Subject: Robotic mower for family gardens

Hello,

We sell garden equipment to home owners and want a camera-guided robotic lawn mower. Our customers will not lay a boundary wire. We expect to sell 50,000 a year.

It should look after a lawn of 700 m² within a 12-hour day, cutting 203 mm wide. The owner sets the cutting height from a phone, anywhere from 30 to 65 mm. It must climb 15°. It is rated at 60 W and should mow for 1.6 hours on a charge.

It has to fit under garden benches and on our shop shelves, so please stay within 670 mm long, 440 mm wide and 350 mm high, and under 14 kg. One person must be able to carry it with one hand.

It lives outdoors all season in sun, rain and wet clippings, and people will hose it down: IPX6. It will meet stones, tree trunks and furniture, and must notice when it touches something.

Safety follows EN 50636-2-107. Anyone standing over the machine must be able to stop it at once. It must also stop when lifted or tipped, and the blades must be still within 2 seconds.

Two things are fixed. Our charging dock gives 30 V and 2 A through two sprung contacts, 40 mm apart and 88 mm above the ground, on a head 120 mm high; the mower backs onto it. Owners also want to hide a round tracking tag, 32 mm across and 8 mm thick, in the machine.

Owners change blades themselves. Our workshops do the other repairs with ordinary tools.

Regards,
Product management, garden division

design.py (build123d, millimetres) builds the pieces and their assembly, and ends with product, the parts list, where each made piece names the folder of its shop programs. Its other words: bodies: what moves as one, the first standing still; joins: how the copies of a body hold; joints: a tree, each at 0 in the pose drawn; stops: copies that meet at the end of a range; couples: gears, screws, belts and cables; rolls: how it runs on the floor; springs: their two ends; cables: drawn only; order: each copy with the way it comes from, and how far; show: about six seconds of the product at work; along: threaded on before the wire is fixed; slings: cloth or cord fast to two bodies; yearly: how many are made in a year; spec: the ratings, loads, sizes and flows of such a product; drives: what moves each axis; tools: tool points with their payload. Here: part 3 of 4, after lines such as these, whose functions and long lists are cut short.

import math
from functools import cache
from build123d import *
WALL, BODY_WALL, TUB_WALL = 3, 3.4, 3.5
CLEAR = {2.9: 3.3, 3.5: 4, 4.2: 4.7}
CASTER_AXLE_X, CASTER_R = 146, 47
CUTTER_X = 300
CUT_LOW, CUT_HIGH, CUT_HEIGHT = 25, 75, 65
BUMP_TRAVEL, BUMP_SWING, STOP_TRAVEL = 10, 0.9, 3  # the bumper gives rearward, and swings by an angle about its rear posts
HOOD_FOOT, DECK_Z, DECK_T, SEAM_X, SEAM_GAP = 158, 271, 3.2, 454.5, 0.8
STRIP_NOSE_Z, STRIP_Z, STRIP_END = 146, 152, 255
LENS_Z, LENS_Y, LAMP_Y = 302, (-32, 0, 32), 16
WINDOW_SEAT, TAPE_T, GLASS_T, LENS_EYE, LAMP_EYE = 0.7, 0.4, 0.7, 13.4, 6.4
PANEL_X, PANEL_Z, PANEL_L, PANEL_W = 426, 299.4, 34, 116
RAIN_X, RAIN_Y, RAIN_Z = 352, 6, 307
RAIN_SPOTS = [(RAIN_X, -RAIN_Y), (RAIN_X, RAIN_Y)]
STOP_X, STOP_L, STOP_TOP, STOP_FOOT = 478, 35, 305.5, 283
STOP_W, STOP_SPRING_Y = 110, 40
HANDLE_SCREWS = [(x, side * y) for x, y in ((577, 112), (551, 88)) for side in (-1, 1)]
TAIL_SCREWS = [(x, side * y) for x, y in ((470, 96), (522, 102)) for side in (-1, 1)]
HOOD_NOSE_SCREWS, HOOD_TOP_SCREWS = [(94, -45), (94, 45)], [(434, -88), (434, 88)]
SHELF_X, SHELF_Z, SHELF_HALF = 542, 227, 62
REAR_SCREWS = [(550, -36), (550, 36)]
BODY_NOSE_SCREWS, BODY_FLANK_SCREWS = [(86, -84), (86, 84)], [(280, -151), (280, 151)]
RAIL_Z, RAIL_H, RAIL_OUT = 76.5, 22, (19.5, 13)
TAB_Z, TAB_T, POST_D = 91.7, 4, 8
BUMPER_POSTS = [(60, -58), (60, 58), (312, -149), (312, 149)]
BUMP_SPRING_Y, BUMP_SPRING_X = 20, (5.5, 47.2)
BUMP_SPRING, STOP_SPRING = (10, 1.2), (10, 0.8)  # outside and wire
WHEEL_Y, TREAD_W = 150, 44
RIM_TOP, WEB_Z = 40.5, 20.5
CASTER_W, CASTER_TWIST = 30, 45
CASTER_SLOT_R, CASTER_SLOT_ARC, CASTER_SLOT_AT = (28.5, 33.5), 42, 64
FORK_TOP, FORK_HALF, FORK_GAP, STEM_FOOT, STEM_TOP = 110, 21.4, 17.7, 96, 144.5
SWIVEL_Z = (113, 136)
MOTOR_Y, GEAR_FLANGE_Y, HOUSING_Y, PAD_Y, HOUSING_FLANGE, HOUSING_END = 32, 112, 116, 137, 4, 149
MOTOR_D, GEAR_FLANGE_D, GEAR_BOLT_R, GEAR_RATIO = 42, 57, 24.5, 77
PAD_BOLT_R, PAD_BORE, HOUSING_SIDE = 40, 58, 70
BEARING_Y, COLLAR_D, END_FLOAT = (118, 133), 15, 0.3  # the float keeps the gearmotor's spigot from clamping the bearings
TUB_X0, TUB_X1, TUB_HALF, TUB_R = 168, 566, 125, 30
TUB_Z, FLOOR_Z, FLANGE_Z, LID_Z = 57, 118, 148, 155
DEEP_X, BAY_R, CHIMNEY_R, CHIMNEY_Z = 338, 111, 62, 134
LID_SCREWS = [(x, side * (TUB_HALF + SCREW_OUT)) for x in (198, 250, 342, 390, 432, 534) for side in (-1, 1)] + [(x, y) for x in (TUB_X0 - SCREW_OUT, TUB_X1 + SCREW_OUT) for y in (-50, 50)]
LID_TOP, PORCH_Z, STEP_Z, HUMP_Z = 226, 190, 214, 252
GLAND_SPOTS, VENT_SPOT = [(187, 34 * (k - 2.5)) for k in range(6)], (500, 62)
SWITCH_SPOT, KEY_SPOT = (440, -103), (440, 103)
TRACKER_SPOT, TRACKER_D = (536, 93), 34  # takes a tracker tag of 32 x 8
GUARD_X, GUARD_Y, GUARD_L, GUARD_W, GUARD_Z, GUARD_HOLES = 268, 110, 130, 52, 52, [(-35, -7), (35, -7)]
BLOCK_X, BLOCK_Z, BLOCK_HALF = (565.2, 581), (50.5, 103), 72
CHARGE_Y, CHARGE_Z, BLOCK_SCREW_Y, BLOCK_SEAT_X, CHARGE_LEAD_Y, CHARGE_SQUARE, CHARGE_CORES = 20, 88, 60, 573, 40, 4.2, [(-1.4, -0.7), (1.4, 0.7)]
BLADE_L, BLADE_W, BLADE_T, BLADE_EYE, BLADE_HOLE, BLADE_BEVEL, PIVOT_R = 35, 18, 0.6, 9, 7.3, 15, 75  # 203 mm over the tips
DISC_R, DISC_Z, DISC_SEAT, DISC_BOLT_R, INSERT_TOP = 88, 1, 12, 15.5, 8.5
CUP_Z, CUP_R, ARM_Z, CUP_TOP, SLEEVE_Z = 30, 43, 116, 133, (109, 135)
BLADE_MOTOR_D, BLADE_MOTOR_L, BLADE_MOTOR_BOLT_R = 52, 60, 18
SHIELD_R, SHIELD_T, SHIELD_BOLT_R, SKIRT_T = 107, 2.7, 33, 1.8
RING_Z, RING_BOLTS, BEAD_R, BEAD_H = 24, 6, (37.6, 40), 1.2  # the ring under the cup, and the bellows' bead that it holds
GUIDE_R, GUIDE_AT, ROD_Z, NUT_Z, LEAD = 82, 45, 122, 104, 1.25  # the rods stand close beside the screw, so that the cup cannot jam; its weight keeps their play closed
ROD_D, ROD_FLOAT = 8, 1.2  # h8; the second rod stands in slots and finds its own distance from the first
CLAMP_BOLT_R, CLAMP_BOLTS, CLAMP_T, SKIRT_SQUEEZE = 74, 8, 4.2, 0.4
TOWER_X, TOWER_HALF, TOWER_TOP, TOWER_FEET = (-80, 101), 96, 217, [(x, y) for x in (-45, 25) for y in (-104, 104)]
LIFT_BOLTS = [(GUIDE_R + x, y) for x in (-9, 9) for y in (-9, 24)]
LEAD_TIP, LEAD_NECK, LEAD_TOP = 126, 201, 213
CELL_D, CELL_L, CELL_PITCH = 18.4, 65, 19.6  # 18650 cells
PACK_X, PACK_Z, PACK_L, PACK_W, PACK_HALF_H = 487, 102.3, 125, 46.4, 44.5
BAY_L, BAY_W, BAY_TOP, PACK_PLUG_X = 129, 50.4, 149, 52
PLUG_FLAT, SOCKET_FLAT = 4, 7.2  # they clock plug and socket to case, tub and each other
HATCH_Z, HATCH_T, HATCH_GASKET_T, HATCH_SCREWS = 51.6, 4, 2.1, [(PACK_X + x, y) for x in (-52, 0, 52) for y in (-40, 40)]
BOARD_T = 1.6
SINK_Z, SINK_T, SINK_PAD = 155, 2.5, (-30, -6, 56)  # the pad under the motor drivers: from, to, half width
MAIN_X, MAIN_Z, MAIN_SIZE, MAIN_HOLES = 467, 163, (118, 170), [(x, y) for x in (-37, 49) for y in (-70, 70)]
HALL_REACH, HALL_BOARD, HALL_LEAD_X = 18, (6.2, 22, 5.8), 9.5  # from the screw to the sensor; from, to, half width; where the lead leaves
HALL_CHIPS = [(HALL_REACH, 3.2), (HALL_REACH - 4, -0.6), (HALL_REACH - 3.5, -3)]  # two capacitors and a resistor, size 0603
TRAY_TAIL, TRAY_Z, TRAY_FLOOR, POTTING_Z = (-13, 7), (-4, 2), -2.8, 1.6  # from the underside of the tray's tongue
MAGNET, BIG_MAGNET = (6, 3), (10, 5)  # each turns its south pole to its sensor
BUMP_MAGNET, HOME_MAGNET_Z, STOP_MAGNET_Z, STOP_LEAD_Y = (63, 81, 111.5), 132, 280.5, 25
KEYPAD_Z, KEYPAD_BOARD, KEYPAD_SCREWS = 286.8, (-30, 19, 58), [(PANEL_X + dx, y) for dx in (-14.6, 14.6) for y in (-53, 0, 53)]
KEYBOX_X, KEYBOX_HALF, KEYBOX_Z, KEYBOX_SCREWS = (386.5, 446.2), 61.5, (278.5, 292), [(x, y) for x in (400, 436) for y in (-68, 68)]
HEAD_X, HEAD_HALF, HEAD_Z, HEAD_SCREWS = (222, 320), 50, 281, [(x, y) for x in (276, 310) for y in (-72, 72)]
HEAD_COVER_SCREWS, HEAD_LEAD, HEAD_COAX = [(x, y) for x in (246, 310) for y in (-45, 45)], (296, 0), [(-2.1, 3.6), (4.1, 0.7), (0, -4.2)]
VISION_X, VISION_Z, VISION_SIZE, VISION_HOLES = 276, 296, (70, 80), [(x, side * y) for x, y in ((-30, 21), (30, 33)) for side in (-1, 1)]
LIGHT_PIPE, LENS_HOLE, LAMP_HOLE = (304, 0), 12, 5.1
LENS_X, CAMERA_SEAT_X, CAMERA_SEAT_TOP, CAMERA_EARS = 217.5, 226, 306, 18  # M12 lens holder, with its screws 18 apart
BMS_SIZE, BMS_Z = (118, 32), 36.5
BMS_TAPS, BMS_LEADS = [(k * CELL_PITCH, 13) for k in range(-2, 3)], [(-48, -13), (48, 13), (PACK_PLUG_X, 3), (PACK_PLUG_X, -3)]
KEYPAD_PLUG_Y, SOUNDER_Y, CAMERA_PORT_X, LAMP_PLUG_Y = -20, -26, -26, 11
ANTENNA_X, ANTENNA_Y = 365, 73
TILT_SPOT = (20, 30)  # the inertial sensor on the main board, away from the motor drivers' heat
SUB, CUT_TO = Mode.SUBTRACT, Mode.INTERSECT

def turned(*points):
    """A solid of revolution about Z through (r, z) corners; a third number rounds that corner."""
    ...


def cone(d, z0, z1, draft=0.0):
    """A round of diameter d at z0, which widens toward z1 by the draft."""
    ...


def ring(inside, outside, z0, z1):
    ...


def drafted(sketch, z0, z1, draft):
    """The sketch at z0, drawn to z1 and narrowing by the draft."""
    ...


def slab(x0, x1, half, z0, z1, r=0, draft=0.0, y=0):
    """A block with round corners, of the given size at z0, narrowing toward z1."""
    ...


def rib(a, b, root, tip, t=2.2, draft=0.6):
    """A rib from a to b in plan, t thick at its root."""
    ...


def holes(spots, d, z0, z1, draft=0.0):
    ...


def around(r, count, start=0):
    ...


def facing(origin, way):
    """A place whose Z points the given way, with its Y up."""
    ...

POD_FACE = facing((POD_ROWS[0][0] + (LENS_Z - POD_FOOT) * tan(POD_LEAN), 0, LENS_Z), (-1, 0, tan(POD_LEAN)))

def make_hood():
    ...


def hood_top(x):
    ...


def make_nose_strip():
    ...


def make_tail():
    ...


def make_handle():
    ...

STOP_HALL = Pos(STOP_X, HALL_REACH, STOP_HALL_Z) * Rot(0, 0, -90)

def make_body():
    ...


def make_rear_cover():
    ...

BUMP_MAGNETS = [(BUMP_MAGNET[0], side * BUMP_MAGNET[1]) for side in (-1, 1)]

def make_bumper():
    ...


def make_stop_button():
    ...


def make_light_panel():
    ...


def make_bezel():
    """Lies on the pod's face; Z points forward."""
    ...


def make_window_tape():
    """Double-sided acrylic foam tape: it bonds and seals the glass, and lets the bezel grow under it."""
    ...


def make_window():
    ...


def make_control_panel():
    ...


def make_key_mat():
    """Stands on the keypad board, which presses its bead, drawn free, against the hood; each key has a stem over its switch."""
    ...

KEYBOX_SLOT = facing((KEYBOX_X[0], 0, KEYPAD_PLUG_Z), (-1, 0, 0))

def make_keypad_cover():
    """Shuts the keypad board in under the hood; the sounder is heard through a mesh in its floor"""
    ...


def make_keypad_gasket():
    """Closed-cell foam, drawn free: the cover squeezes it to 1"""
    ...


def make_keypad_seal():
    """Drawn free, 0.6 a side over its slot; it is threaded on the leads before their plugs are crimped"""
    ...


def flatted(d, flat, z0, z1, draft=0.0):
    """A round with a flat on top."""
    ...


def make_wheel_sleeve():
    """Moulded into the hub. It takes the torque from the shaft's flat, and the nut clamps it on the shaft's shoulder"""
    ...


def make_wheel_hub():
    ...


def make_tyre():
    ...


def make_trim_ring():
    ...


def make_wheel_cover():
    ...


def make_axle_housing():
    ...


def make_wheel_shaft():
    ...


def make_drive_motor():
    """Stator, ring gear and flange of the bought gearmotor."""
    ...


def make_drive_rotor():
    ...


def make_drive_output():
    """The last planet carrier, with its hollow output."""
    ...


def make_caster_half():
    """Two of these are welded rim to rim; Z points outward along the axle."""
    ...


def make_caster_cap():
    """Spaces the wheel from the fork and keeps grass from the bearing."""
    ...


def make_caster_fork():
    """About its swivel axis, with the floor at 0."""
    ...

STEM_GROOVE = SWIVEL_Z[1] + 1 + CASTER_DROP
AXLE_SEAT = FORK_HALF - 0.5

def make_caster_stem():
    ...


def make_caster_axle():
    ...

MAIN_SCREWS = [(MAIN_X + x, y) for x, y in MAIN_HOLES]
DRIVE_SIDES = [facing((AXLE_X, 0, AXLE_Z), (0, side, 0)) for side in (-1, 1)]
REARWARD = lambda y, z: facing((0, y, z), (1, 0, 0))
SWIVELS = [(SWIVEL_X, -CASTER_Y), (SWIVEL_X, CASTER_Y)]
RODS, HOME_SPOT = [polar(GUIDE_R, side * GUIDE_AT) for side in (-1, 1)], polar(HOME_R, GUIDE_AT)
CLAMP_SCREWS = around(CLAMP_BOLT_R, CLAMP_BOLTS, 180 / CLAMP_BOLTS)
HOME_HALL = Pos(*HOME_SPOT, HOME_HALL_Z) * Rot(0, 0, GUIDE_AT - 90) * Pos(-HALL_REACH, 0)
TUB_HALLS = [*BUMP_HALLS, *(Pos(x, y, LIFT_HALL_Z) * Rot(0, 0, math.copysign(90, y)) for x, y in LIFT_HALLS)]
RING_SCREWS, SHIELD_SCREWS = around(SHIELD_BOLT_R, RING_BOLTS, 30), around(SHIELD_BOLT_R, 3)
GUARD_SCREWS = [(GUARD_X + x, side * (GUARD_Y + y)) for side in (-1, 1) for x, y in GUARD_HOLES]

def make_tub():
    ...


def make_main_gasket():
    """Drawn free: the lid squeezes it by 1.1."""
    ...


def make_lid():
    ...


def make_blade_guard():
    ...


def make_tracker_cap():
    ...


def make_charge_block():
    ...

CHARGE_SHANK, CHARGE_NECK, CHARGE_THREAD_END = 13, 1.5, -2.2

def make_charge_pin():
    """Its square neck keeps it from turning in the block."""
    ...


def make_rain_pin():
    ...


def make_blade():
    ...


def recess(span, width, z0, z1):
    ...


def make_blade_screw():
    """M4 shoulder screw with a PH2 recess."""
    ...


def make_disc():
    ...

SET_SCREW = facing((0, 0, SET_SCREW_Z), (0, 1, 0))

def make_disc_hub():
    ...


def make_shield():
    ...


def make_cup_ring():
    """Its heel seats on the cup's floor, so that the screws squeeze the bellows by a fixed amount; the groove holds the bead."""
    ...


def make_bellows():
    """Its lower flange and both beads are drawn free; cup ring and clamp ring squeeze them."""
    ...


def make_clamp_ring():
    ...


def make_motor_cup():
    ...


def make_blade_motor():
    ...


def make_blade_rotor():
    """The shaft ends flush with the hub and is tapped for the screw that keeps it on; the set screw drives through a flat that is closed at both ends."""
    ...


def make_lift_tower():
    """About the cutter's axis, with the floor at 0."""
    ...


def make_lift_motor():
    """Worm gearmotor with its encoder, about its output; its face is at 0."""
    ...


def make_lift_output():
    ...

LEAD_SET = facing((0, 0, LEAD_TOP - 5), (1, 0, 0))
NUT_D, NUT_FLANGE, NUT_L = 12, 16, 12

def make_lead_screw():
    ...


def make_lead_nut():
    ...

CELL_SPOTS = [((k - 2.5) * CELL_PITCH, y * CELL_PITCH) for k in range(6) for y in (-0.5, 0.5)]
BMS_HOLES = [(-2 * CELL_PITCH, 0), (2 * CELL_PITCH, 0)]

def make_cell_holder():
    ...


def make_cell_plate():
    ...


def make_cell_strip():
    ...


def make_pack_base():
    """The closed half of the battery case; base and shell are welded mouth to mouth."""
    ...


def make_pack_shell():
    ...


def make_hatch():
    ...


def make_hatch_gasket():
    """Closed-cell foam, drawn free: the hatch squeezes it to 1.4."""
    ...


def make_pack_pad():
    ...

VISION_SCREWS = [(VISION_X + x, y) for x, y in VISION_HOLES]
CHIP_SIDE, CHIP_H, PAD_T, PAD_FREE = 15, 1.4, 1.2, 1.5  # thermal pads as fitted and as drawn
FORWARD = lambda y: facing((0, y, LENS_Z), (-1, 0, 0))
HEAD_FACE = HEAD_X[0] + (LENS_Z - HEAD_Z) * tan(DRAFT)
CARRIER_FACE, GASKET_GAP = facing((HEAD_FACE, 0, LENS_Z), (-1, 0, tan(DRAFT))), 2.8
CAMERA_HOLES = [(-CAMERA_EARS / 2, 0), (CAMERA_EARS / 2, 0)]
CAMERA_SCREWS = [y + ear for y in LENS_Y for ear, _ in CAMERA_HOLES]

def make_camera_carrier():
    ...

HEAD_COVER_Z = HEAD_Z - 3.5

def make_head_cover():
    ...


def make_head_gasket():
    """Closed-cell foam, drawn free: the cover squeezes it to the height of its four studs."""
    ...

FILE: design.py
def make_camera():
    """Sensor board with an M12 lens, which looks along Z from 0; the holder's two ears are tapped M2."""
    seat = LENS_X - CAMERA_SEAT_X
    with BuildPart() as camera:
        add([turned((0, -0.6), (4, -0.6), (4.6, 0), (5.985, 0), (5.985, seat - 1), (0, seat - 1)), slab(-7, 7, 7, seat - 1, -15, 1), slab(-8, 8, 8, -15, -16.2, 1)])
        add(slab(-CAMERA_EARS / 2 - 2.2, CAMERA_EARS / 2 + 2.2, 2.2, seat, seat - 5.5, 2.1))
        holes(CAMERA_HOLES, 2, seat - 6, seat)
    return camera.part


def make_lens_gasket():
    """Closed-cell foam between carrier and bezel, drawn free and squeezed to 2.8: it keeps water from the head, and the lamps' light from the lenses."""
    with BuildPart() as gasket:
        add(slab(-44, 44, 8.4, 0, 4, 4))
        holes([(y, 0) for y in LENS_Y], LENS_HOLE, 0, 4)
        holes([(y, 0) for y in (-LAMP_Y, LAMP_Y)], LAMP_HOLE, 0, 4)
    return gasket.part


# ---------------------------------------------------------------- bare boards, and the heat sink that carries the main board
def make_heat_sink():
    x, half, high = MAIN_SIZE[0] / 2 + 1, MAIN_SIZE[1] / 2 + 1, MAIN_Z - SINK_Z
    x0, x1, pad = SINK_PAD
    with BuildPart() as sink:
        add([slab(-x, x, half, 0, SINK_T, 4, 3), slab(x0 - 1, x1 + 1, pad + 1, SINK_T, high - PAD_T, 3, 5)])
        add(slab(x0 + 1.5, x1 - 1.5, pad - 1.5, 0, high - PAD_T - SINK_T, 1.5, 5), mode=SUB)
        with Locations(*MAIN_HOLES):
            add(cone(8.4, high, SINK_T, 3))
        holes(MAIN_HOLES, CLEAR[3.5], high, 0, 3)
        for y in (-83, -57, -50, -43, -36, 36, 43, 50, 57, 83):
            add(rib((x1 + 1, y), (x - 3, y), 0, -18, 2.8, 1.6))
            add(rib((3 - x, y), (x0 - 1, y), 0, -18, 2.8, 1.6))
    return sink.part


def bare_board(x0, x1, half, spots, d, r=2):
    with BuildPart() as board:
        add(slab(x0, x1, half, 0, BOARD_T, r))
        holes(spots, d, 0, BOARD_T)
    return board.part


KEYPAD_HOLES = [(x - PANEL_X, y) for x, y in KEYPAD_SCREWS]


def make_main_board():
    return bare_board(-MAIN_SIZE[0] / 2, MAIN_SIZE[0] / 2, MAIN_SIZE[1] / 2, MAIN_HOLES, 3.7)


def make_vision_board():
    return bare_board(-VISION_SIZE[0] / 2, VISION_SIZE[0] / 2, VISION_SIZE[1] / 2, VISION_HOLES, 3.2)


def make_keypad_board():
    return bare_board(*KEYPAD_BOARD, KEYPAD_HOLES, 3.2)


def make_hall_board():
    return slab(*HALL_BOARD, 0, BOARD_T, 1)


def tray_outline(out, z0, z1, draft):
    x0, x1, half = HALL_BOARD
    return slab(x0 - out, x1 + out, half + out, z0, z1, 1 + out, draft)


def make_sensor_tray():
    """A Hall board lies in it, cast in with its lead; one screw holds its tongue."""
    with BuildPart() as tray:
        add([tray_outline(1.5, TRAY_Z[1], TRAY_Z[0], 1), slab(TRAY_TAIL[0], HALL_BOARD[0] + 2, TRAY_TAIL[1], TRAY_Z[1], 0, 2, 1)])
        add(tray_outline(0.2, TRAY_FLOOR, TRAY_Z[1], -1), mode=SUB)
        holes([(0, 0)], CLEAR[3.5], 0, TRAY_Z[1])
    return tray.part


def make_potting():
    """Poured round the board, its sensor and its three small parts."""
    top = TRAY_FLOOR + BOARD_T
    with BuildPart() as potting:
        add(tray_outline(0.2, TRAY_FLOOR, POTTING_Z, -1))
        add(make_hall_board().moved(Pos(0, 0, TRAY_FLOOR)), mode=SUB)
        add(slab(HALL_REACH - 1.8, HALL_REACH + 1.8, 1.5, top, top + 1.9), mode=SUB)
        add([slab(x - 1.3, x + 1.3, 0.6, top, top + 1, y=y) for x, y in HALL_CHIPS], mode=SUB)
    return potting.part


def make_protection_board():
    with BuildPart() as board:
        add(bare_board(-BMS_SIZE[0] / 2, BMS_SIZE[0] / 2, BMS_SIZE[1] / 2, BMS_HOLES, 3.2))
        holes(BMS_LEADS, 1.75, 0, BOARD_T)
    return board.part


# ---------------------------------------------------------------- standard and bought parts
@cache
def make_tapping_screw(d, length):
    head, high = round(1.9 * d, 1), 0.83 * d
    with BuildPart() as screw:
        add(turned((0, -length), (0.1 * d, -length), (d / 2, 0.8 * d - length), (d / 2, 0), (head / 2, 0), (head / 2, 0.48 * d), (0.62 * d, high), (0, high)))
        add(recess(d, 0.2 * d, 0.35 * d, high), mode=SUB)
    return screw.part


@cache
def make_pan_screw(d, length):
    head, high = {3: (5.6, 2.4), 4: (8, 3.1)}[d]
    with BuildPart() as screw:
        add(turned((0, -length), (0.38 * d, -length), (d / 2, 0.12 * d - length), (d / 2, 0), (head / 2, 0), (head / 2, 0.45 * high), (0.3 * head, high), (0, high)))
        add(recess(d, 0.2 * d, 0.4 * high, high), mode=SUB)
    return screw.part


def hexagon(across_flats, z0, z1):
    with BuildSketch() as outline:
        RegularPolygon(across_flats / 2, 6, major_radius=False)
    return drafted(outline.sketch, z0, z1, 0)


def make_cap_screw(d, length):
    with BuildPart() as screw:
        add([cone(d, -length, 0), cone(1.5 * d + 1, 0, d)])
        add(hexagon(0.83 * d, 0.45 * d, d), mode=SUB)
    return screw.part


def make_countersunk_screw(d, length):
    with BuildPart() as screw:
        add(turned((0, -length), (0.4 * d, -length), (d / 2, 0.1 * d - length), (d / 2, -0.62 * d), (1.12 * d, 0), (0, 0)))
        add(hexagon(0.65 * d, -0.4 * d, 0), mode=SUB)
    return screw.part


def make_set_screw(d, length):
    with BuildPart() as screw:
        add(turned((0, -length), (0.38 * d, -length), (d / 2, 0.12 * d - length), (d / 2, 0), (0, 0)))
        add(hexagon(d / 2, -d / 2, 0), mode=SUB)
    return screw.part


def make_nut(d, across_flats, high, collar=0):
    with BuildPart() as nut:
        add(hexagon(across_flats, 0, high))
        if collar:
            add(cone(0.94 * across_flats, high, high + collar, -20))
        add(cone(d, 0, high + collar), mode=SUB)
    return nut.part


def make_clip(groove, outside, thick):
    with BuildPart() as clip:
        add(ring(groove, outside, 0, thick))
        add(slab(0, outside, 0.42 * groove, 0, thick), mode=SUB)
    return clip.part


def make_bush(bore, outside, flange):
    """Flanged plain bearing, 0.06 over its seat, with the bore that it has when pressed in; the flange lies on 0."""
    r, big = bore / 2 + 0.04, outside / 2 + 0.03
    return turned((r, -8), (big - 0.3, -8), (big, -7.6), (big, 0), (flange / 2, 0), (flange / 2, 1), (r + 0.4, 1), (r, 0.6))


def make_lip_seal(bore, outside, wide):
    r, big = bore / 2, outside / 2
    return turned((r, 0), (big, 0), (big, wide), (big - 1.2, wide), (big - 1.2, 1.2), (r + 1.2, 1.2), (r + 1.2, wide - 1), (r, wide - 1))


def make_o_ring(bore, cord):
    with BuildPart() as seal:
        Torus((bore + cord) / 2, cord / 2)
    return seal.part


def make_grommet(leads, hole, panel):
    """Drawn free, 1 over its hole; each lead, (x, y, d), has a bore of its own."""
    r = hole / 2 + 0.5
    with BuildPart() as grommet:
        add(turned((0, -2), (r - 0.9, -2), (r + 0.3, -0.5), (r + 0.3, 0), (r, 0), (r, panel), (r + 2, panel), (r + 2, panel + 1.5, 0.5), (0, panel + 1.5)))
        for x, y, d in leads:
            holes([(x, y)], d, -2, panel + 1.5)
    return grommet.part


def make_gland():
    with BuildPart() as gland:
        add([cone(12, -8, 5.5), hexagon(15, 0, 3.5), turned((0, 5.5), (8.4, 5.5), (8.4, 17), (6, 22), (0, 22))])
        add(cone(6, -8, 22), mode=SUB)
    return gland.part


def make_battery_plug():
    """It stands on the protection board; its shoulder lies under the roof of the pack's case, at 0."""
    foot = BMS_Z + BOARD_T - PACK_HALF_H + 2
    with BuildPart() as plug:
        add(turned((0, foot), (7, foot), (7, 0), (5, 0), (5, 14.5), (4, 16), (0, 16)))
        add(slab(-6, 6, 2, 0, 16, y=PLUG_FLAT + 2), mode=SUB)
    return plug.part


def make_battery_socket():
    """Its flange lies under the roof of the bay, at 0; the funnel finds the plug, and its sprung contacts follow it by 0.3."""
    with BuildPart() as socket:
        add([cone(20.6, -1.5, 0), flatted(16, SOCKET_FLAT, 0, 16)])
        add([flatted(10.6, PLUG_FLAT + 0.3, -1.5, 12.5), cone(13, -1.5, 1.5, -36)], mode=SUB)
    return socket.part


def make_lead_socket():
    """M12 connector, IEC 61076-2-101."""
    with BuildPart() as socket:
        add([cone(12, -8, 13), hexagon(17, 0, 3.5)])
    return socket.part


def make_lead_plug():
    return turned((6, 4.5), (7.5, 4.5), (7.5, 16), (6.5, 16), (6.5, 28), (4, 36), (0, 36), (0, 13), (6, 13))


def make_vent():
    with BuildPart() as vent:
        add([cone(12, -8, 0), hexagon(17, 0, 3), turned((0, 3), (7.5, 3), (7.5, 7, 2), (0, 7))])
    return vent.part


def make_main_switch():
    with BuildPart() as switch:
        add([turned((0, -20), (6, -20), (6, 0), (8.5, 0), (8.5, 2), (6, 2), (6, 6, 3), (0, 6)), slab(-4, 4, 0.4, -20, -26)])
    return switch.part


def make_key_socket():
    return turned((0, -24), (8, -24), (8, 0), (11, 0), (11, 2), (5.05, 2), (5.05, -16), (0, -16))


def make_key():
    with BuildPart() as key:
        add([cone(10, -15.9, 2), cone(18, 2, 4.5), slab(-9, 9, 2, 4.5, 9, 1.5)])
    return key.part


def make_ring_terminal():
    with BuildPart() as terminal:
        add([cone(8, 0, 0.8), slab(-2, 2, 6, 0, 0.8, y=-6), slab(-2, 2, 3, 0, 3.4, y=-11)])
        add(cone(4.3, 0, 0.8), mode=SUB)
    return terminal.part


def make_cell():
    return turned((0, 0), (8.8, 0), (CELL_D / 2, 0.5), (CELL_D / 2, 63.3), (8.8, 63.8), (3.3, 63.8), (3.3, CELL_L), (0, CELL_L))


def make_lamp():
    with BuildPart() as lamp:
        add([turned((0, 0), (2.9, 0), (2.9, 1), (2.5, 1), (2.5, 8.6, 2.4), (0, 8.6)), slab(-1.5, 1.5, 0.25, 0, -4)])
    return lamp.part

def make_dowel(d, length):
    return turned((0, 0), (0.4 * d, 0), (d / 2, 0.1 * d), (d / 2, length - 0.1 * d), (0.4 * d, length), (0, length))


def coil(outside, wire, fitted):
    return ring(outside - 2 * wire, outside, 0, fitted)


def make_bumper_spring():
    return coil(*BUMP_SPRING, BUMP_SPRING_X[1] - BUMP_SPRING_X[0])


def make_stop_spring():
    return coil(*STOP_SPRING, STOP_TOP - 2.5 - DECK_Z)


# ---------------------------------------------------------------- places
FLIP = Rot(180, 0, 0)
CUTTER, TOWER, PACK = Pos(CUTTER_X, 0, CUT_HEIGHT), Pos(CUTTER_X, 0, 0), Pos(PACK_X, 0, PACK_Z)
LIFT_MOTOR = Pos(CUTTER_X + GUIDE_R, 0, TOWER_TOP)
WHEELS = [side * Pos(0, 0, WHEEL_Y) for side in DRIVE_SIDES]
CASTERS = [Pos(*spot) for spot in SWIVELS]
CASTER_AXLES = [facing((CASTER_AXLE_X, y, CASTER_R), (0, math.copysign(1, y), 0)) for _, y in SWIVELS]
CASTER_HALVES = [axle * turn for axle in CASTER_AXLES for turn in (Rot(0, 0, CASTER_SLOT_AT), Rot(0, 0, CASTER_SLOT_AT + CASTER_TWIST) * FLIP)]
BLADES = [CUTTER * Rot(0, 0, 120 * k) * Pos(PIVOT_R, 0) for k in range(3)]
HALLS = [*TUB_HALLS, TOWER * HOME_HALL, STOP_HALL]
CELLS = [PACK * Pos(x, y) * (Pos() if k // 2 % 2 else FLIP) * Pos(0, 0, -CELL_L / 2) for k, (x, y) in enumerate(CELL_SPOTS)]
CHARGE_PINS = [REARWARD(y, CHARGE_Z) * Pos(0, 0, BLOCK_X[1]) for y in (-CHARGE_Y, CHARGE_Y)]
TERMINALS = [at * Pos(0, 0, -5.7) * FLIP * Rot(0, 0, 90) for at in CHARGE_PINS]
UNDER_HOOD = lambda y: Pos(ANTENNA_X, y, hood_top(ANTENNA_X) - 0.93 * WALL) * Rot(0, math.degrees(math.atan(hood_top(0) - hood_top(1))), 0)


def from_above(spots, z, frame=Pos()):
    return [frame * Pos(x, y, z) for x, y in spots]


def from_below(spots, z, frame=Pos()):
    return [frame * Pos(x, y, z) * FLIP for x, y in spots]


if __name__ == "__main__":
    tapping, pan = make_tapping_screw, make_pan_screw
    wheel_hub, tyre, trim_ring, wheel_cover = make_wheel_hub(), make_tyre(), make_trim_ring(), make_wheel_cover()
    housing, wheel_shaft, drive_motor, drive_rotor, drive_output = make_axle_housing(), make_wheel_shaft(), make_drive_motor(), make_drive_rotor(), make_drive_output()
    fork, stem, caster_axle, caster_half = make_caster_fork(), make_caster_stem(), make_caster_axle(), make_caster_half()
    caster_cap, wheel_sleeve, sensor_tray, potting, camera_screw = make_caster_cap(), make_wheel_sleeve(), make_sensor_tray(), make_potting(), make_countersunk_screw(2, 8)
    blade, blade_screw, hall_board, magnet, big_magnet = make_blade(), make_blade_screw(), make_hall_board(), cone(MAGNET[0], 0, MAGNET[1]), cone(BIG_MAGNET[0], 0, BIG_MAGNET[1])
    cell, cell_holder, cell_plate, cell_strip, pack_pad = make_cell(), make_cell_holder(), make_cell_plate(), make_cell_strip(), make_pack_pad()
    swivel_bush, guide_bush, gear_screw, gland, gland_nut = make_bush(10, 12, 18), make_bush(8, 10, 15), make_cap_screw(3, 12), make_gland(), make_nut(12, 17, 4)
    camera, lamp, charge_pin, rain_pin = make_camera(), make_lamp(), make_charge_pin(), make_rain_pin()
    assembly = Compound(children=[
        Pos() * make_tub(),  # Tub-1
        Pos() * make_main_gasket(),  # Main gasket-1
        Pos() * make_lid(),  # Lid-1
        *[at * tapping(3.5, 16) for at in from_above(LID_SCREWS, LID_Z + WALL)],  # Lid screw
        *[at * gland for at in from_above(GLAND_SPOTS[:2] + GLAND_SPOTS[4:], PORCH_Z)],  # Gland
        *[at * make_lead_socket() for at in from_above(GLAND_SPOTS[2:4], PORCH_Z)],  # Lead socket
        *[at * make_lead_plug() for at in from_above(GLAND_SPOTS[2:4], PORCH_Z)],  # Lead plug
        *[at * gland_nut for at in from_below(GLAND_SPOTS, PORCH_Z - TUB_WALL) + from_below([VENT_SPOT], LID_TOP - TUB_WALL)],  # Gland nut
        Pos(*VENT_SPOT, LID_TOP) * make_vent(),  # Vent-1
        Pos(*SWITCH_SPOT, TUB_Z) * FLIP * make_main_switch(),  # Main switch-1
        Pos(*SWITCH_SPOT, TUB_Z + TUB_WALL) * gland_nut,  # Switch nut-1
        Pos(*KEY_SPOT, TUB_Z) * FLIP * make_key_socket(),  # Key socket-1
        Pos(*KEY_SPOT, TUB_Z) * FLIP * make_key(),  # Safety key-1
        *[at * make_nut(16, 20, 4) for at in (Pos(*KEY_SPOT, TUB_Z + TUB_WALL), Pos(PACK_X + PACK_PLUG_X, 0, BAY_TOP + TUB_WALL) * Rot(0, 0, 30))],  # Socket nut
        Pos(*TRACKER_SPOT, TUB_Z) * make_tracker_cap(),  # Tracker cap-1
        *[Pos(GUARD_X, side * GUARD_Y) * Rot(0, 0, 90 - 90 * side) * make_blade_guard() for side in (-1, 1)],  # Blade guard
        *[at * tapping(3.5, 13) for at in from_below(GUARD_SCREWS, FLOOR_Z - WALL)],  # Guard screw
        Pos() * make_charge_block(),  # Charging block-1
        *[at * charge_pin for at in CHARGE_PINS],  # Charging pin
        *[at * Pos(0, 0, -2.5) * FLIP * make_nut(4, 7, 3.2) for at in CHARGE_PINS],  # Pin collar nut
        *[at * make_ring_terminal() for at in TERMINALS],  # Ring terminal
        *[at * Pos(0, 0, 0.8) * make_nut(4, 7, 3.2, 1.8) for at in TERMINALS],  # Pin nut
        *[REARWARD(y, CHARGE_Z) * Pos(0, 0, BLOCK_SEAT_X + 2) * tapping(3.5, 9.5) for y in (-BLOCK_SCREW_Y, BLOCK_SCREW_Y)],  # Block screw
        REARWARD(CHARGE_LEAD_Y, CHARGE_Z) * Pos(0, 0, TUB_X1 - 5.3) * make_grommet([(*spot, 1.8) for spot in CHARGE_CORES], 9, 3.8),  # Charge grommet-1

        *[side * housing for side in DRIVE_SIDES],  # Axle housing
        *[side * Pos(0, 0, PAD_Y + 0.6) * make_o_ring(60, 2) for side in DRIVE_SIDES],  # Housing seal
        *[at * tapping(4.2, 16) for side in DRIVE_SIDES for at in from_above(around(PAD_BOLT_R, 4, 45), PAD_Y + HOUSING_FLANGE, side)],  # Housing screw
        *[side * drive_motor for side in DRIVE_SIDES],  # Drive motor
        *[side * drive_rotor for side in DRIVE_SIDES],  # Drive rotor
        *[side * drive_output for side in DRIVE_SIDES],  # Drive output
        *[at * gear_screw for side in DRIVE_SIDES for at in from_below(around(GEAR_BOLT_R, 4), GEAR_FLANGE_Y, side)],  # Gear screw
        *[side * wheel_shaft for side in DRIVE_SIDES],  # Wheel shaft
        *[side * Pos(0, 0, y) * ring(12, 17.1, 0, 8) for side in DRIVE_SIDES for y in BEARING_Y],  # Wheel bearing inner
        *[side * Pos(0, 0, y) * ring(17.7, 28, 0, 8) for side in DRIVE_SIDES for y in BEARING_Y],  # Wheel bearing outer
        *[side * Pos(0, 0, HOUSING_END) * FLIP * make_lip_seal(12, 24, 7) for side in DRIVE_SIDES],  # Wheel seal
        *[at * wheel_sleeve for at in WHEELS],  # Wheel sleeve
        *[at * wheel_hub for at in WHEELS],  # Wheel hub
        *[at * tyre for at in WHEELS],  # Tyre
        *[at * Pos(0, 0, WEB_Z + WALL) * ring(8.4, 24, 0, 2) for at in WHEELS],  # Wheel washer
        *[at * Pos(0, 0, WEB_Z + WALL + 2) * make_nut(8, 13, 6.8, 2.4) for at in WHEELS],  # Wheel nut
        *[at * trim_ring for at in WHEELS],  # Trim ring
        *[at * wheel_cover for at in WHEELS],  # Wheel cover

        *[at * swivel_bush for at in from_below(SWIVELS, SWIVEL_Z[0]) + from_above(SWIVELS, SWIVEL_Z[1])],  # Swivel bush
        *[at * fork for at in CASTERS],  # Caster fork
        *[at * stem for at in CASTERS],  # Caster stem
        *[at * Pos(0, 0, STEM_GROOVE + 0.02) * make_clip(8, 16, 1) for at in CASTERS],  # Stem clip
        *[at * Pos(0, 0, STEM_TOP - 1) * magnet for at in CASTERS],  # Stem magnet
        *[at * caster_axle for at in CASTER_AXLES],  # Caster axle
        *[at * Pos(0, 0, AXLE_SEAT + 0.02) * make_clip(7, 14, 0.9) for at in CASTER_AXLES],  # Axle clip
        *[at * caster_half for at in CASTER_HALVES],  # Caster wheel half
        *[at * Pos(0, 0, CASTER_W / 2 - 7) * ring(8, 12.5, 0, 7) for at in CASTER_HALVES],  # Caster bearing inner
        *[at * Pos(0, 0, CASTER_W / 2 - 7) * ring(13.1, 22, 0, 7) for at in CASTER_HALVES],  # Caster bearing outer
        *[at * Pos(0, 0, CASTER_W / 2) * caster_cap for at in CASTER_HALVES],  # Caster cap

        CUTTER * make_motor_cup(),  # Motor cup-1
        *[at * guide_bush for at in from_below(RODS, SLEEVE_Z[0], CUTTER) + from_above(RODS, SLEEVE_Z[1], CUTTER)],  # Guide bush
        CUTTER * Pos(GUIDE_R, 0, NUT_Z) * make_lead_nut(),  # Lead nut-1
        CUTTER * Pos(*HOME_SPOT, HOME_MAGNET_Z) * big_magnet,  # Home magnet-1
        CUTTER * Pos(0, 0, CUP_Z - 2) * make_lip_seal(8, 16, 5),  # Spindle seal-1
        CUTTER * make_blade_motor(),  # Blade motor-1
        CUTTER * make_blade_rotor(),  # Blade rotor-1
        *[at * ring(4.3, 9, 0, 0.8) for at in from_below(around(BLADE_MOTOR_BOLT_R, 4, 45), CUP_Z, CUTTER)],  # Sealing washer
        *[at * pan(4, 10) for at in from_below(around(BLADE_MOTOR_BOLT_R, 4, 45), CUP_Z - 0.8, CUTTER)],  # Motor screw
        CUTTER * make_bellows(),  # Bellows-1
        TOWER * Pos(0, 0, CHIMNEY_Z + SKIRT_T) * make_clamp_ring(),  # Clamp ring-1
        *[at * tapping(3.5, 13) for at in from_above(CLAMP_SCREWS, CHIMNEY_Z + SKIRT_T + CLAMP_T, TOWER)],  # Clamp screw
        CUTTER * make_cup_ring(),  # Cup ring-1
        *[at * tapping(3.5, 16) for at in from_below(RING_SCREWS, RING_Z, CUTTER)],  # Ring screw
        CUTTER * make_shield(),  # Shield-1
        *[at * tapping(3.5, 19) for at in from_below(SHIELD_SCREWS, RING_Z - SHIELD_T, CUTTER)],  # Shield screw
        CUTTER * make_disc_hub(),  # Disc hub-1
        CUTTER * SET_SCREW * Pos(0, 0, 8.3) * make_set_screw(4, 5),  # Hub set screw-1
        CUTTER * Pos(0, 0, DISC_SEAT - WALL) * ring(4.3, 12, -1, 0),  # End washer-1
        CUTTER * Pos(0, 0, DISC_SEAT - WALL - 1) * FLIP * pan(4, 10),  # End screw-1
        CUTTER * make_disc(),  # Blade disc-1
        *[at * pan(4, 8) for at in from_below(around(DISC_BOLT_R, 4, 45), DISC_SEAT - WALL, CUTTER)],  # Disc screw
        *[at * Pos(0, 0, INSERT_TOP) * ring(4, 5, -6, 0) for at in BLADES],  # Blade insert
        *[at * blade for at in BLADES],  # Blade
        *[at * blade_screw for at in BLADES],  # Blade screw
        *[at * make_dowel(ROD_D, 100) for at in from_above(RODS, ROD_Z, TOWER)],  # Guide rod
        TOWER * make_lift_tower(),  # Lift tower-1
        *[at * tapping(4.2, 13) for at in from_above(TOWER_FEET, CHIMNEY_Z + WALL, TOWER)],  # Tower screw
        LIFT_MOTOR * make_lift_motor(),  # Lift motor-1
        LIFT_MOTOR * make_lift_output(),  # Lift output-1
        *[at * pan(3, 8) for at in from_below(LIFT_BOLTS, TOWER_TOP - WALL, TOWER)],  # Lift motor screw
        TOWER * Pos(GUIDE_R, 0) * make_lead_screw(),  # Lead screw-1
        TOWER * Pos(GUIDE_R, 0) * LEAD_SET * Pos(0, 0, 6.5) * make_set_screw(3, 4),  # Lead set screw-1

        *[at * cell for at in CELLS],  # Cell
        *[PACK * turn * cell_holder for turn in (Pos(), FLIP)],  # Cell holder
        *[at * cell_plate for at in from_above([(-CELL_PITCH, 0), (CELL_PITCH, 0)], CELL_L / 2, PACK) + from_below([(k * CELL_PITCH, 0) for k in (-2, 0, 2)], -CELL_L / 2, PACK)],  # Cell plate
        *[at * cell_strip for at in from_above([(-2.5 * CELL_PITCH, 0), (2.5 * CELL_PITCH, 0)], CELL_L / 2, PACK)],  # Cell strip
        PACK * Pos(0, 0, BMS_Z) * make_protection_board(),  # Protection board-1
        *[at * tapping(2.9, 9.5) for at in from_above(BMS_HOLES, BMS_Z + BOARD_T, PACK)],  # Pack screw
        PACK * Pos(PACK_PLUG_X, 0, PACK_HALF_H - 2) * make_battery_plug(),  # Battery plug-1
        Pos(PACK_X + PACK_PLUG_X, 0, BAY_TOP) * make_battery_socket(),  # Battery socket-1
        PACK * make_pack_shell(),  # Pack shell-1
        PACK * FLIP * make_pack_base(),  # Pack base-1
        *[PACK * turn * Pos(0, 0, PACK_HALF_H) * pack_pad for turn in (Pos(), FLIP)],  # Pack pad
        Pos(PACK_X, 0, HATCH_Z + HATCH_T) * make_hatch_gasket(),  # Hatch gasket-1
        Pos() * make_hatch(),  # Battery hatch-1
        *[at * tapping(3.5, 13) for at in from_below(HATCH_SCREWS, HATCH_Z)],  # Hatch screw
        Pos(MAIN_X, 0, SINK_Z) * make_heat_sink(),  # Heat sink-1
        Pos(MAIN_X, 0, MAIN_Z - PAD_T) * slab(*SINK_PAD, 0, PAD_FREE),  # Sink pad-1
        Pos(MAIN_X, 0, MAIN_Z) * make_main_board(),  # Main board-1
        Pos(MAIN_X + TILT_SPOT[0], TILT_SPOT[1], MAIN_Z + BOARD_T) * slab(-1.5, 1.5, 1.5, 0, 1),  # Inertial sensor-1
        *[at * tapping(3.5, 19) for at in from_above(MAIN_SCREWS, MAIN_Z + BOARD_T)],  # Board screw
        *[at * sensor_tray for at in HALLS],  # Sensor tray
        *[at * Pos(0, 0, TRAY_FLOOR) * hall_board for at in HALLS],  # Hall board
        *[at * potting for at in HALLS],  # Potting
        *[at * Pos(0, 0, TRAY_Z[1]) * tapping(3.5, 9.5) for at in HALLS],  # Hall screw

        Pos() * make_bumper(),  # Bumper-1
        *[at * big_magnet for at in from_above(BUMP_MAGNETS, BUMP_MAGNET[2])],  # Bumper magnet
        *[REARWARD(y, RAIL_Z) * Pos(0, 0, BUMP_SPRING_X[0]) * make_bumper_spring() for y in (-BUMP_SPRING_Y, BUMP_SPRING_Y)],  # Bumper spring
        *[at * ring(4.3, 25, 0, 1.25) for at in from_below(BUMPER_POSTS, TAB_Z - 0.3)],  # Bumper washer
        *[at * tapping(4.2, 13) for at in from_below(BUMPER_POSTS, TAB_Z - 1.55)],  # Bumper screw

        Pos() * make_body(),  # Body-1
        *[at * tapping(4.2, 16) for at in from_below(BODY_NOSE_SCREWS, FLOOR_Z) + from_below(BODY_FLANK_SCREWS, FLANGE_Z)],  # Body screw
        Pos() * make_rear_cover(),  # Rear cover-1
        *[at * tapping(4.2, 19) for at in from_above(REAR_SCREWS, SHELF_Z + 2.5)],  # Rear screw
        Pos() * make_nose_strip(),  # Nose strip-1
        Pos() * make_hood(),  # Hood-1
        *[at * tapping(4.2, 16) for at in from_below(HOOD_NOSE_SCREWS, STRIP_Z - DECK_T) + from_below(HOOD_TOP_SCREWS, DECK_Z - DECK_T)],  # Hood screw
        Pos() * make_tail(),  # Tail-1
        *[at * tapping(4.2, 16) for at in from_below(TAIL_SCREWS, DECK_Z - DECK_T)],  # Tail screw
        Pos() * make_handle(),  # Handle-1
        *[at * tapping(3.5, 13) for at in from_below(HANDLE_SCREWS, DECK_Z - 1.2)],  # Handle screw
        Pos() * make_stop_button(),  # Stop button-1
        Pos(STOP_X, 0, STOP_MAGNET_Z) * magnet,  # Stop magnet-1
        *[Pos(STOP_X, y, DECK_Z) * make_stop_spring() for y in (-STOP_SPRING_Y, STOP_SPRING_Y)],  # Stop spring
        Pos(PANEL_X, 0, PANEL_Z) * make_control_panel(),  # Control panel-1
        Pos(PANEL_X, 0, KEYPAD_Z + BOARD_T) * make_key_mat(),  # Key mat-1
        Pos(PANEL_X, 0, KEYPAD_Z) * make_keypad_board(),  # Keypad board-1
        *[at * tapping(2.9, 9.5) for at in from_below(KEYPAD_SCREWS, KEYPAD_Z)],  # Keypad screw
        Pos(0, 0, KEYBOX_Z[1]) * make_keypad_gasket(),  # Keypad gasket-1
        Pos() * make_keypad_cover(),  # Keypad cover-1
        KEYBOX_SLOT * make_keypad_seal(),  # Keypad seal-1
        Pos(PANEL_X, SOUNDER_Y, KEYBOX_Z[0] + 1.8) * cone(10, 0, 0.3),  # Sound mesh-1
        *[at * tapping(2.9, 9.5) for at in from_below(KEYBOX_SCREWS, KEYBOX_Z[1] - 3.6)],  # Keypad cover screw
        *[at * rain_pin for at in from_above(RAIN_SPOTS, RAIN_Z)],  # Rain pin
        Pos() * make_light_panel(),  # Light panel-1
        POD_FACE * make_bezel(),  # Camera bezel-1
        POD_FACE * Pos(0, 0, WINDOW_SEAT) * make_window_tape(),  # Window tape-1
        POD_FACE * Pos(0, 0, WINDOW_SEAT + TAPE_T) * make_window(),  # Camera window-1
        UNDER_HOOD(-ANTENNA_Y) * slab(-30, 30, 7, 0, -1, 1),  # Radio antenna-1
        UNDER_HOOD(ANTENNA_Y) * slab(-9, 9, 9, 0, -5, 1.5),  # Satellite antenna-1

        Pos() * make_camera_carrier(),  # Camera carrier-1
        *[at * tapping(3.5, 13) for at in from_below(HEAD_SCREWS, HEAD_Z)],  # Carrier screw
        *[FORWARD(y) * Pos(0, 0, -LENS_X) * camera for y in LENS_Y],  # Camera
        *[FORWARD(y) * Pos(0, 0, -HEAD_FACE) * camera_screw for y in CAMERA_SCREWS],  # Camera screw
        CARRIER_FACE * make_lens_gasket(),  # Lens gasket-1
        *[FORWARD(y) * Pos(0, 0, -4 - HEAD_X[0]) * lamp for y in (-LAMP_Y, LAMP_Y)],  # Lamp
        Pos(*LIGHT_PIPE, VISION_Z + 4) * cone(5, 0, 9.5),  # Light pipe-1
        Pos(VISION_X, 0, VISION_Z) * make_vision_board(),  # Vision board-1
        Pos(VISION_X, 0, VISION_Z + BOARD_T) * slab(-CHIP_SIDE / 2, CHIP_SIDE / 2, CHIP_SIDE / 2, 0, CHIP_H),  # Vision processor-1
        Pos(VISION_X, 0, VISION_Z + BOARD_T + CHIP_H) * slab(-CHIP_SIDE / 2, CHIP_SIDE / 2, CHIP_SIDE / 2, 0, PAD_FREE),  # Thermal pad-1
        *[at * tapping(2.9, 6.5) for at in from_below(VISION_SCREWS, VISION_Z)],  # Vision screw
        Pos(0, 0, HEAD_COVER_Z + 2.5) * make_head_gasket(),  # Head gasket-1
        Pos() * make_head_cover(),  # Head cover-1
        Pos(*HEAD_LEAD, HEAD_COVER_Z + 2.5) * FLIP * make_grommet([(0, 0, 4.6), *((x, -y, 1.1) for x, y in HEAD_COAX)], 14, 2.5),  # Head grommet-1
        *[at * tapping(2.9, 9.5) for at in from_below(HEAD_COVER_SCREWS, HEAD_COVER_Z)],  # Cover screw
    ])


# ---------------------------------------------------------------- the product
def made(name, material, finish, **more):
    return {name: {"folder": name.lower().replace(" ", "_"), "material": material, "finish": finish, **more}}


def bought(what, *names, **more):
    return {name: {"bought": what, **more} for name in names}


def thread(d, pitch, z0, z1, spot=(0, 0), male=False):
    return {"male": male, "d": d, "pitch": pitch, "from": [*spot, z0], "to": [*spot, z1]}


def copies(name, *numbers):
    """copies("Pin", 3) names the first three; copies("Pin", 4, 6) the fourth to the sixth."""
    first, last = numbers if len(numbers) == 2 else (1, *numbers)
    return [f"{name}-{k}" for k in range(first, last + 1)]


def share(name, k, each):
    """The copies that belong to side k."""
    return copies(name, each * (k - 1) + 1, each * k)


def put(names, way=None, travel=None, **more):
    return {"put": [names] if isinstance(names, str) else names, **({"from": list(way), "travel": travel} if way else {}), **more}


def group(name, *steps):
    return {"group": name, "steps": list(steps)}


def sensor(k, travel):
    """The steps that pot Hall board k in its tray and screw it down."""
    return [group(f"sensor {k}", put(f"Sensor tray-{k}"), put(f"Hall board-{k}", UP, 10), put(f"Potting-{k}", in_place="poured")), put(f"@sensor {k}", UP, travel), put(f"Hall screw-{k}", UP, travel)]


GREY, BLACK, DARK = "#929395 plastic", "#29292b plastic", "#1e1e20 plastic"
UP, DOWN, FORE, AFT = (0, 0, 1), (0, 0, -1), (-1, 0, 0), (1, 0, 0)
SIDES = [(1, "left", -1), (2, "right", 1)]
GEARMOTOR = "brushless motor 24 V 25 W 3100 rpm with Hall sensors and planetary gearbox 77:1, 42 mm"
CUTTER_MOTOR = "brushless motor 24 V 55 W 3050 rpm with Hall sensors, 52 mm"
LIFT_GEARMOTOR = "DC motor 24 V 8 W with encoder and worm gearbox, 210 rpm"
RACE = {"material": "bearing steel 100Cr6", "finish": "steel"}
STAINLESS = {"material": "stainless steel 304", "finish": "stainless steel"}
KEY_SWITCH = "safety key switch 30 V 10 A, M16, with panel gasket and pull-out key"

pieces = {
    **made("Hood", "ASA", GREY), **made("Tail", "ASA", GREY), **made("Handle", "ASA", "#454547 plastic"), **made("Nose strip", "ASA", "#85868a plastic"), **made("Body", "ASA", BLACK),
    **made("Rear cover", "ASA", "#707173 plastic"), **made("Bumper", "ASA", BLACK), **made("Stop button", "ASA", "#e0392d plastic"), **made("Light panel", "PC", "#d8dadc plastic"),
    **made("Camera bezel", "ASA", DARK), **made("Window tape", "foam", "black foam"), **made("Control panel", "PC", DARK), **made("Key mat", "silicone", "#55565a rubber"),
    **made("Tub", "PP-GF30", DARK), **made("Lid", "PP-GF30", BLACK), **made("Main gasket", "silicone", "white rubber"), **made("Charging block", "ASA", BLACK),
    **made("Blade guard", "PP-GF30", DARK), **made("Tracker cap", "TPE", "black rubber"),
    **made("Charging pin", "brass C260", "nickel", threads=[thread(4, 0.7, -CHARGE_SHANK, CHARGE_THREAD_END, male=True)]), **made("Rain pin", "stainless steel 304", "stainless steel"),
    **made("Keypad cover", "PC-ABS", DARK), **made("Keypad gasket", "foam", "black foam"), **made("Keypad seal", "TPE", "black rubber"), **made("Sensor tray", "PBT-GF30", DARK),
    **made("Wheel sleeve", "sintered stainless steel", "stainless steel"), **made("Wheel hub", "PP-GF30", DARK), **made("Tyre", "TPE", "#242426 rubber"), **made("Trim ring", "ASA", "#b4b5b7 plastic"), **made("Wheel cover", "ASA", BLACK),
    **made("Axle housing", "aluminium A380", "aluminium"), **made("Wheel shaft", "stainless steel 303", "stainless steel"),
    **made("Caster fork", "PA6-GF30", BLACK), **made("Caster wheel half", "PA6", "#333335 plastic"), **made("Caster cap", "PA6", "#333335 plastic"), **made("Caster stem", "stainless steel 304", "stainless steel"), **made("Caster axle", "stainless steel 304", "stainless steel"),
    **made("Motor cup", "PA6-GF30", DARK), **made("Lift tower", "PA6-GF30", "#3c3d40 plastic"), **made("Bellows", "rubber EPDM", "black rubber"), **made("Clamp ring", "PA6-GF30", DARK), **made("Shield", "PP", BLACK),
    **made("Cup ring", "PA6-GF30", DARK), **made("Disc hub", "aluminium A380", "aluminium"), **made("Blade disc", "PA6-GF30", DARK),
    **made("Blade", "spring steel", "steel"),  # hardened SK5 strip
    **made("Blade screw", "stainless steel 304", "stainless steel", threads=[thread(4, 0.7, DISC_Z + 0.7, INSERT_TOP, male=True)]),
    **made("Lead screw", "stainless steel 304", "stainless steel", threads=[thread(8, LEAD, LEAD_TIP, LEAD_NECK - 2, male=True)]),
    **made("Lead nut", "brass C360", "brass", threads=[thread(8, LEAD, 0, NUT_L)]),
    **made("Cell holder", "PC-ABS V0", DARK), **made("Pack shell", "PC-ABS V0", "#34353a plastic"), **made("Pack base", "PC-ABS V0", "#34353a plastic"),
    **made("Cell plate", "nickel silver", "nickel silver"), **made("Cell strip", "nickel silver", "nickel silver"),
    **made("Pack pad", "foam", "dark grey foam"), **made("Battery hatch", "PP-GF30", DARK), **made("Hatch gasket", "foam", "black foam"),
    **made("Heat sink", "aluminium A380", "aluminium"), **made("Camera carrier", "aluminium A380", "aluminium"), **made("Head cover", "PC-ABS", DARK), **made("Head gasket", "foam", "black foam"), **made("Lens gasket", "foam", "black foam"),
    **made("Bumper spring", "stainless steel 304", "stainless steel"), **made("Stop spring", "stainless steel 304", "stainless steel"),
    **made("Main board", "FR4", "green"), **made("Vision board", "FR4", "green"), **made("Keypad board", "FR4", "green"), **made("Hall board", "FR4", "green"), **made("Protection board", "FR4", "green"),

    **bought(GEARMOTOR, "Drive motor", grams=540, finish="black paint", material="steel"), **bought(GEARMOTOR, "Drive rotor", grams=85, finish="steel", material="steel"),
    **bought(GEARMOTOR, "Drive output", grams=195, finish="steel", material="steel"),
    **bought(CUTTER_MOTOR, "Blade motor", grams=430, finish="black paint", material="steel", threads=[thread(4, 0.7, CUP_Z + WALL, CUP_Z + WALL + 9, spot) for spot in around(BLADE_MOTOR_BOLT_R, 4, 45)]),
    **bought(CUTTER_MOTOR, "Blade rotor", grams=170, finish="steel", material="steel", threads=[thread(4, 0.7, DISC_SEAT - WALL, DISC_SEAT - WALL + 10.5)]),
    **bought(LIFT_GEARMOTOR, "Lift motor", grams=150, finish="zinc steel", material="zinc", threads=[thread(3, 0.5, 0, 7, (x - GUIDE_R, y)) for x, y in LIFT_BOLTS]),
    **bought(LIFT_GEARMOTOR, "Lift output", grams=20, finish="steel", material="steel"),
    **bought("ball bearing 6001-2RS", "Wheel bearing inner", grams=7, **RACE), **bought("ball bearing 6001-2RS", "Wheel bearing outer", grams=15, **RACE),
    **bought("ball bearing 608-2RS", "Caster bearing inner", grams=4, **RACE), **bought("ball bearing 608-2RS", "Caster bearing outer", grams=8, **RACE),
    **bought("radial shaft seal 12x24x7", "Wheel seal", material="rubber NBR", finish="black rubber", grams=4), **bought("radial shaft seal 8x16x5", "Spindle seal", material="rubber NBR", finish="black rubber", grams=2),
    **bought("ORING 60x2", "Housing seal"), **bought("ISO2338 8x100", "Guide rod"),
    **bought("flanged plain bearing 10x12x9", "Swivel bush", material="acetal (POM)", finish="white plastic", grams=1), **bought("flanged plain bearing 8x10x9", "Guide bush", material="acetal (POM)", finish="white plastic", grams=1),
    **bought("DIN6799 8", "Stem clip", **STAINLESS), **bought("DIN6799 7", "Axle clip", **STAINLESS), **bought("MAGNET 6x3", "Stem magnet", "Stop magnet"), **bought("MAGNET 10x5", "Home magnet", "Bumper magnet"),
    **bought("TAPPING 2.9x6.5", "Vision screw"), **bought("TAPPING 2.9x9.5", "Pack screw", "Keypad screw", "Keypad cover screw", "Cover screw"), **bought("TAPPING 3.5x9.5", "Block screw", "Hall screw"), **bought("TAPPING 3.5x19", "Board screw", "Shield screw"),

    **bought("TAPPING 3.5x13", "Clamp screw", "Hatch screw", "Carrier screw", "Guard screw"), **bought("TAPPING 3.5x13", "Handle screw", finish="blackened steel"), **bought("TAPPING 3.5x16", "Lid screw", "Ring screw"),
    **bought("TAPPING 4.2x13", "Tower screw", "Bumper screw"), **bought("TAPPING 4.2x16", "Housing screw", "Body screw", "Hood screw", "Tail screw"), **bought("TAPPING 4.2x19", "Rear screw"),
    # these machine screws, and the blade screws, carry a thread-locking patch that is not listed
    **bought("ISO4762 M3x12", "Gear screw"), **bought("ISO7045 M4x10", "Motor screw", "End screw"), **bought("ISO7045 M4x8", "Disc screw"), **bought("ISO7045 M3x8", "Lift motor screw"),
    **bought("ISO10642 M2x8", "Camera screw"), **bought("ISO4026 M4x5", "Hub set screw", **STAINLESS), **bought("ISO4026 M3x4", "Lead set screw"), **bought("INSERT M4x6", "Blade insert"),
    **bought("ISO7040 M8", "Wheel nut"), **bought("ISO10511 M4", "Pin nut"), **bought("ISO4032 M4", "Pin collar nut"), **bought("NYLON M4", "Sealing washer"),
    **bought("large washer 8.4x24x2, ISO 7093", "Wheel washer", grams=6, **STAINLESS), **bought("large washer 4.3x12x1, ISO 7093", "End washer", grams=0.8, **STAINLESS),
    **bought("mudguard washer 4.3x25x1.25", "Bumper washer", grams=4.7, **STAINLESS),
    **bought("two-part polyurethane potting compound, Shore A 70", "Potting", material="polyurethane rubber", finish="black rubber", grams=0.7),
    **bought("self-adhesive acoustic vent 10, water-repellent mesh", "Sound mesh", material="PET", finish="black plastic", grams=0.1),
    **bought("GLAND M12", "Gland"), **bought("panel locknut M12x1.5", "Gland nut", "Switch nut", material="PA6", finish="black plastic", grams=0.6, threads=[thread(12, 1.5, 0, 4)]),
    **bought("panel locknut M16x1.5", "Socket nut", material="PA6", finish="black plastic", grams=0.8, threads=[thread(16, 1.5, 0, 4)]),
    **bought("cable seal for a 9 hole, 2 x 1.8", "Charge grommet", material="rubber EPDM", finish="black rubber", grams=0.5), **bought("slit cable seal for a 14 hole, 4.6 and 3 x 1.1", "Head grommet", material="rubber EPDM", finish="black rubber", grams=1),
    **bought("pressure vent M12x1.5 with PTFE membrane and O-ring", "Vent", material="PA6", finish="grey plastic", grams=2, threads=[thread(12, 1.5, 0, -8, male=True)]),
    **bought("latching push switch 30 V 10 A, M12, with rubber boot and panel gasket", "Main switch", material="PA6", finish="black rubber", grams=9, threads=[thread(12, 1.5, 0, -12, male=True)]),
    **bought(KEY_SWITCH, "Key socket", material="PA6", finish="black plastic", grams=12, threads=[thread(16, 1.5, 0, -12, male=True)]), **bought(KEY_SWITCH, "Safety key", material="PA6", finish="#e0392d plastic", grams=4),
    **bought("keyed blind-mate battery plug for boards, 30 V 15 A, two power and two data pins", "Battery plug", material="PA6", finish="black plastic", grams=4),
    **bought("keyed blind-mate battery socket 30 V 15 A, M16 with a flat, with panel gasket", "Battery socket", material="PA6", finish="black plastic", grams=6, threads=[thread(16, 1.5, 0, 12, male=True)]),
    **bought("panel socket M12, 12 poles, with O-ring", "Lead socket", material="brass C360", finish="nickel", grams=12, threads=[thread(12, 1.5, 0, -8, male=True), thread(12, 1, 3.5, 13, male=True)]),
    **bought("moulded cable plug M12, 12 poles", "Lead plug", material="PA6", finish="black plastic", grams=12, threads=[thread(12, 1, 4.5, 13)]),
    **bought("crimp ring terminal M4", "Ring terminal", material="copper", finish="tin", grams=0.8), **bought("lithium-ion cell 18650, 3.7 V 2.5 Ah, in a nickel-plated steel can", "Cell", material="mild steel S235", finish="nickel", grams=46),
    **bought("camera module 3.3 V with M12 lens, 96 x 80 degrees", "Camera", material="PC", finish="black plastic", grams=7, threads=[thread(2, 0.4, LENS_X - CAMERA_SEAT_X, LENS_X - CAMERA_SEAT_X - 5.5, spot) for spot in CAMERA_HOLES]),
    **bought("LED 5", "Lamp"), **bought("chemically toughened cover glass 89.6 x 16.8 x 0.7", "Camera window", material="glass", finish="clear", grams=2.6), **bought("light pipe 5 x 9.5", "Light pipe", material="PC", finish="clear", grams=0.3),
    **bought("vision processor with memory, BGA 15 x 15, 3 W", "Vision processor", material="bakelite", finish="black plastic", grams=1), **bought("thermal pad 15 x 15 x 1.5", "Thermal pad", material="silicone", finish="grey rubber", grams=0.9),
    **bought("self-adhesive thermal pad 24 x 112 x 1.5", "Sink pad", material="silicone", finish="grey rubber", grams=10),
    **bought("inertial sensor for acceleration and rotation, three axes each, 3 x 3 x 1", "Inertial sensor", material="bakelite", finish="black plastic", grams=0.02),
    **bought("adhesive antenna for Wi-Fi, Bluetooth and LTE", "Radio antenna", material="FR4", finish="black plastic", grams=2), **bought("adhesive satellite patch antenna 18 x 18", "Satellite antenna", material="ceramic", finish="#c9b79a plastic", grams=8),
}

bodies = {
    "chassis": ["Tub-1"],
    "lift": ["Motor cup-1", *copies("Guide bush", 4), "Lead nut-1", "Home magnet-1", "Spindle seal-1", "Blade motor-1", *copies("Sealing washer", 4), *copies("Motor screw", 4),
             "Cup ring-1", *copies("Ring screw", RING_BOLTS), "Shield-1", *copies("Shield screw", 3)],
    "lift screw": ["Lift output-1", "Lead screw-1", "Lead set screw-1"],
    "disc": ["Blade rotor-1", "Disc hub-1", "Hub set screw-1", "End washer-1", "End screw-1", "Blade disc-1", *copies("Disc screw", 4), *copies("Blade insert", 3), *copies("Blade screw", 3)],
    **{f"blade {k}": [f"Blade-{k}"] for k in (1, 2, 3)},
    "bumper": ["Bumper-1", *copies("Bumper magnet", 2)],
    "stop button": ["Stop button-1", "Stop magnet-1"],
    "safety key": ["Safety key-1"],
}
joints = [
    {"name": "lift", "type": "slide", "on": "chassis", "moves": "lift", "at": [CUTTER_X, 0, CUT_HEIGHT + ARM_Z], "axis": UP, "range": [CUT_LOW - CUT_HEIGHT, CUT_HIGH - CUT_HEIGHT]},
    {"name": "lift screw", "type": "hinge", "on": "chassis", "moves": "lift screw", "at": [CUTTER_X + GUIDE_R, 0, TOWER_TOP], "axis": UP},
    {"name": "disc", "type": "hinge", "on": "lift", "moves": "disc", "at": [CUTTER_X, 0, CUT_HEIGHT + CUP_Z], "axis": DOWN},  # this way, drag tightens the end screw
    *[{"name": f"blade {k}", "type": "hinge", "on": "disc", "moves": f"blade {k}", "at": list(at.position), "axis": UP} for k, at in enumerate(BLADES, 1)],
    {"name": "bumper", "type": "turn-slide", "on": "chassis", "moves": "bumper", "at": [BUMPER_POSTS[2][0], 0, TAB_Z], "axis": AFT, "about": UP, "range": {"slide": [0, BUMP_TRAVEL], "turn": [-BUMP_SWING, BUMP_SWING]},
     "after": {"bumper.slide": BUMP_TRAVEL / 2}},
    {"name": "stop button", "type": "slide", "on": "chassis", "moves": "stop button", "at": [STOP_X, 0, STOP_TOP], "axis": DOWN, "range": [0, STOP_TRAVEL]},
    {"name": "safety key", "type": "slide", "on": "chassis", "moves": "safety key", "at": [*KEY_SPOT, TUB_Z], "axis": DOWN, "range": [0, 20], "comes_out": True, "holds_by": ["Safety key-1", "Key socket-1"]},
]
stops = [
    {"joint": "lift", "at": CUT_LOW - CUT_HEIGHT, "between": ["Guide bush-1", "Tub-1"]}, {"joint": "lift", "at": CUT_HIGH - CUT_HEIGHT, "between": ["Guide bush-3", "Lift tower-1"]},
    {"joint": "bumper.slide", "at": 0, "between": ["Bumper-1", "Tub-1"]}, {"joint": "bumper.slide", "at": BUMP_TRAVEL, "between": ["Bumper-1", "Tub-1"]},
    {"joint": "stop button", "at": 0, "between": ["Stop button-1", "Tail-1"]}, {"joint": "stop button", "at": STOP_TRAVEL, "between": ["Stop button-1", "Body-1"]},
]
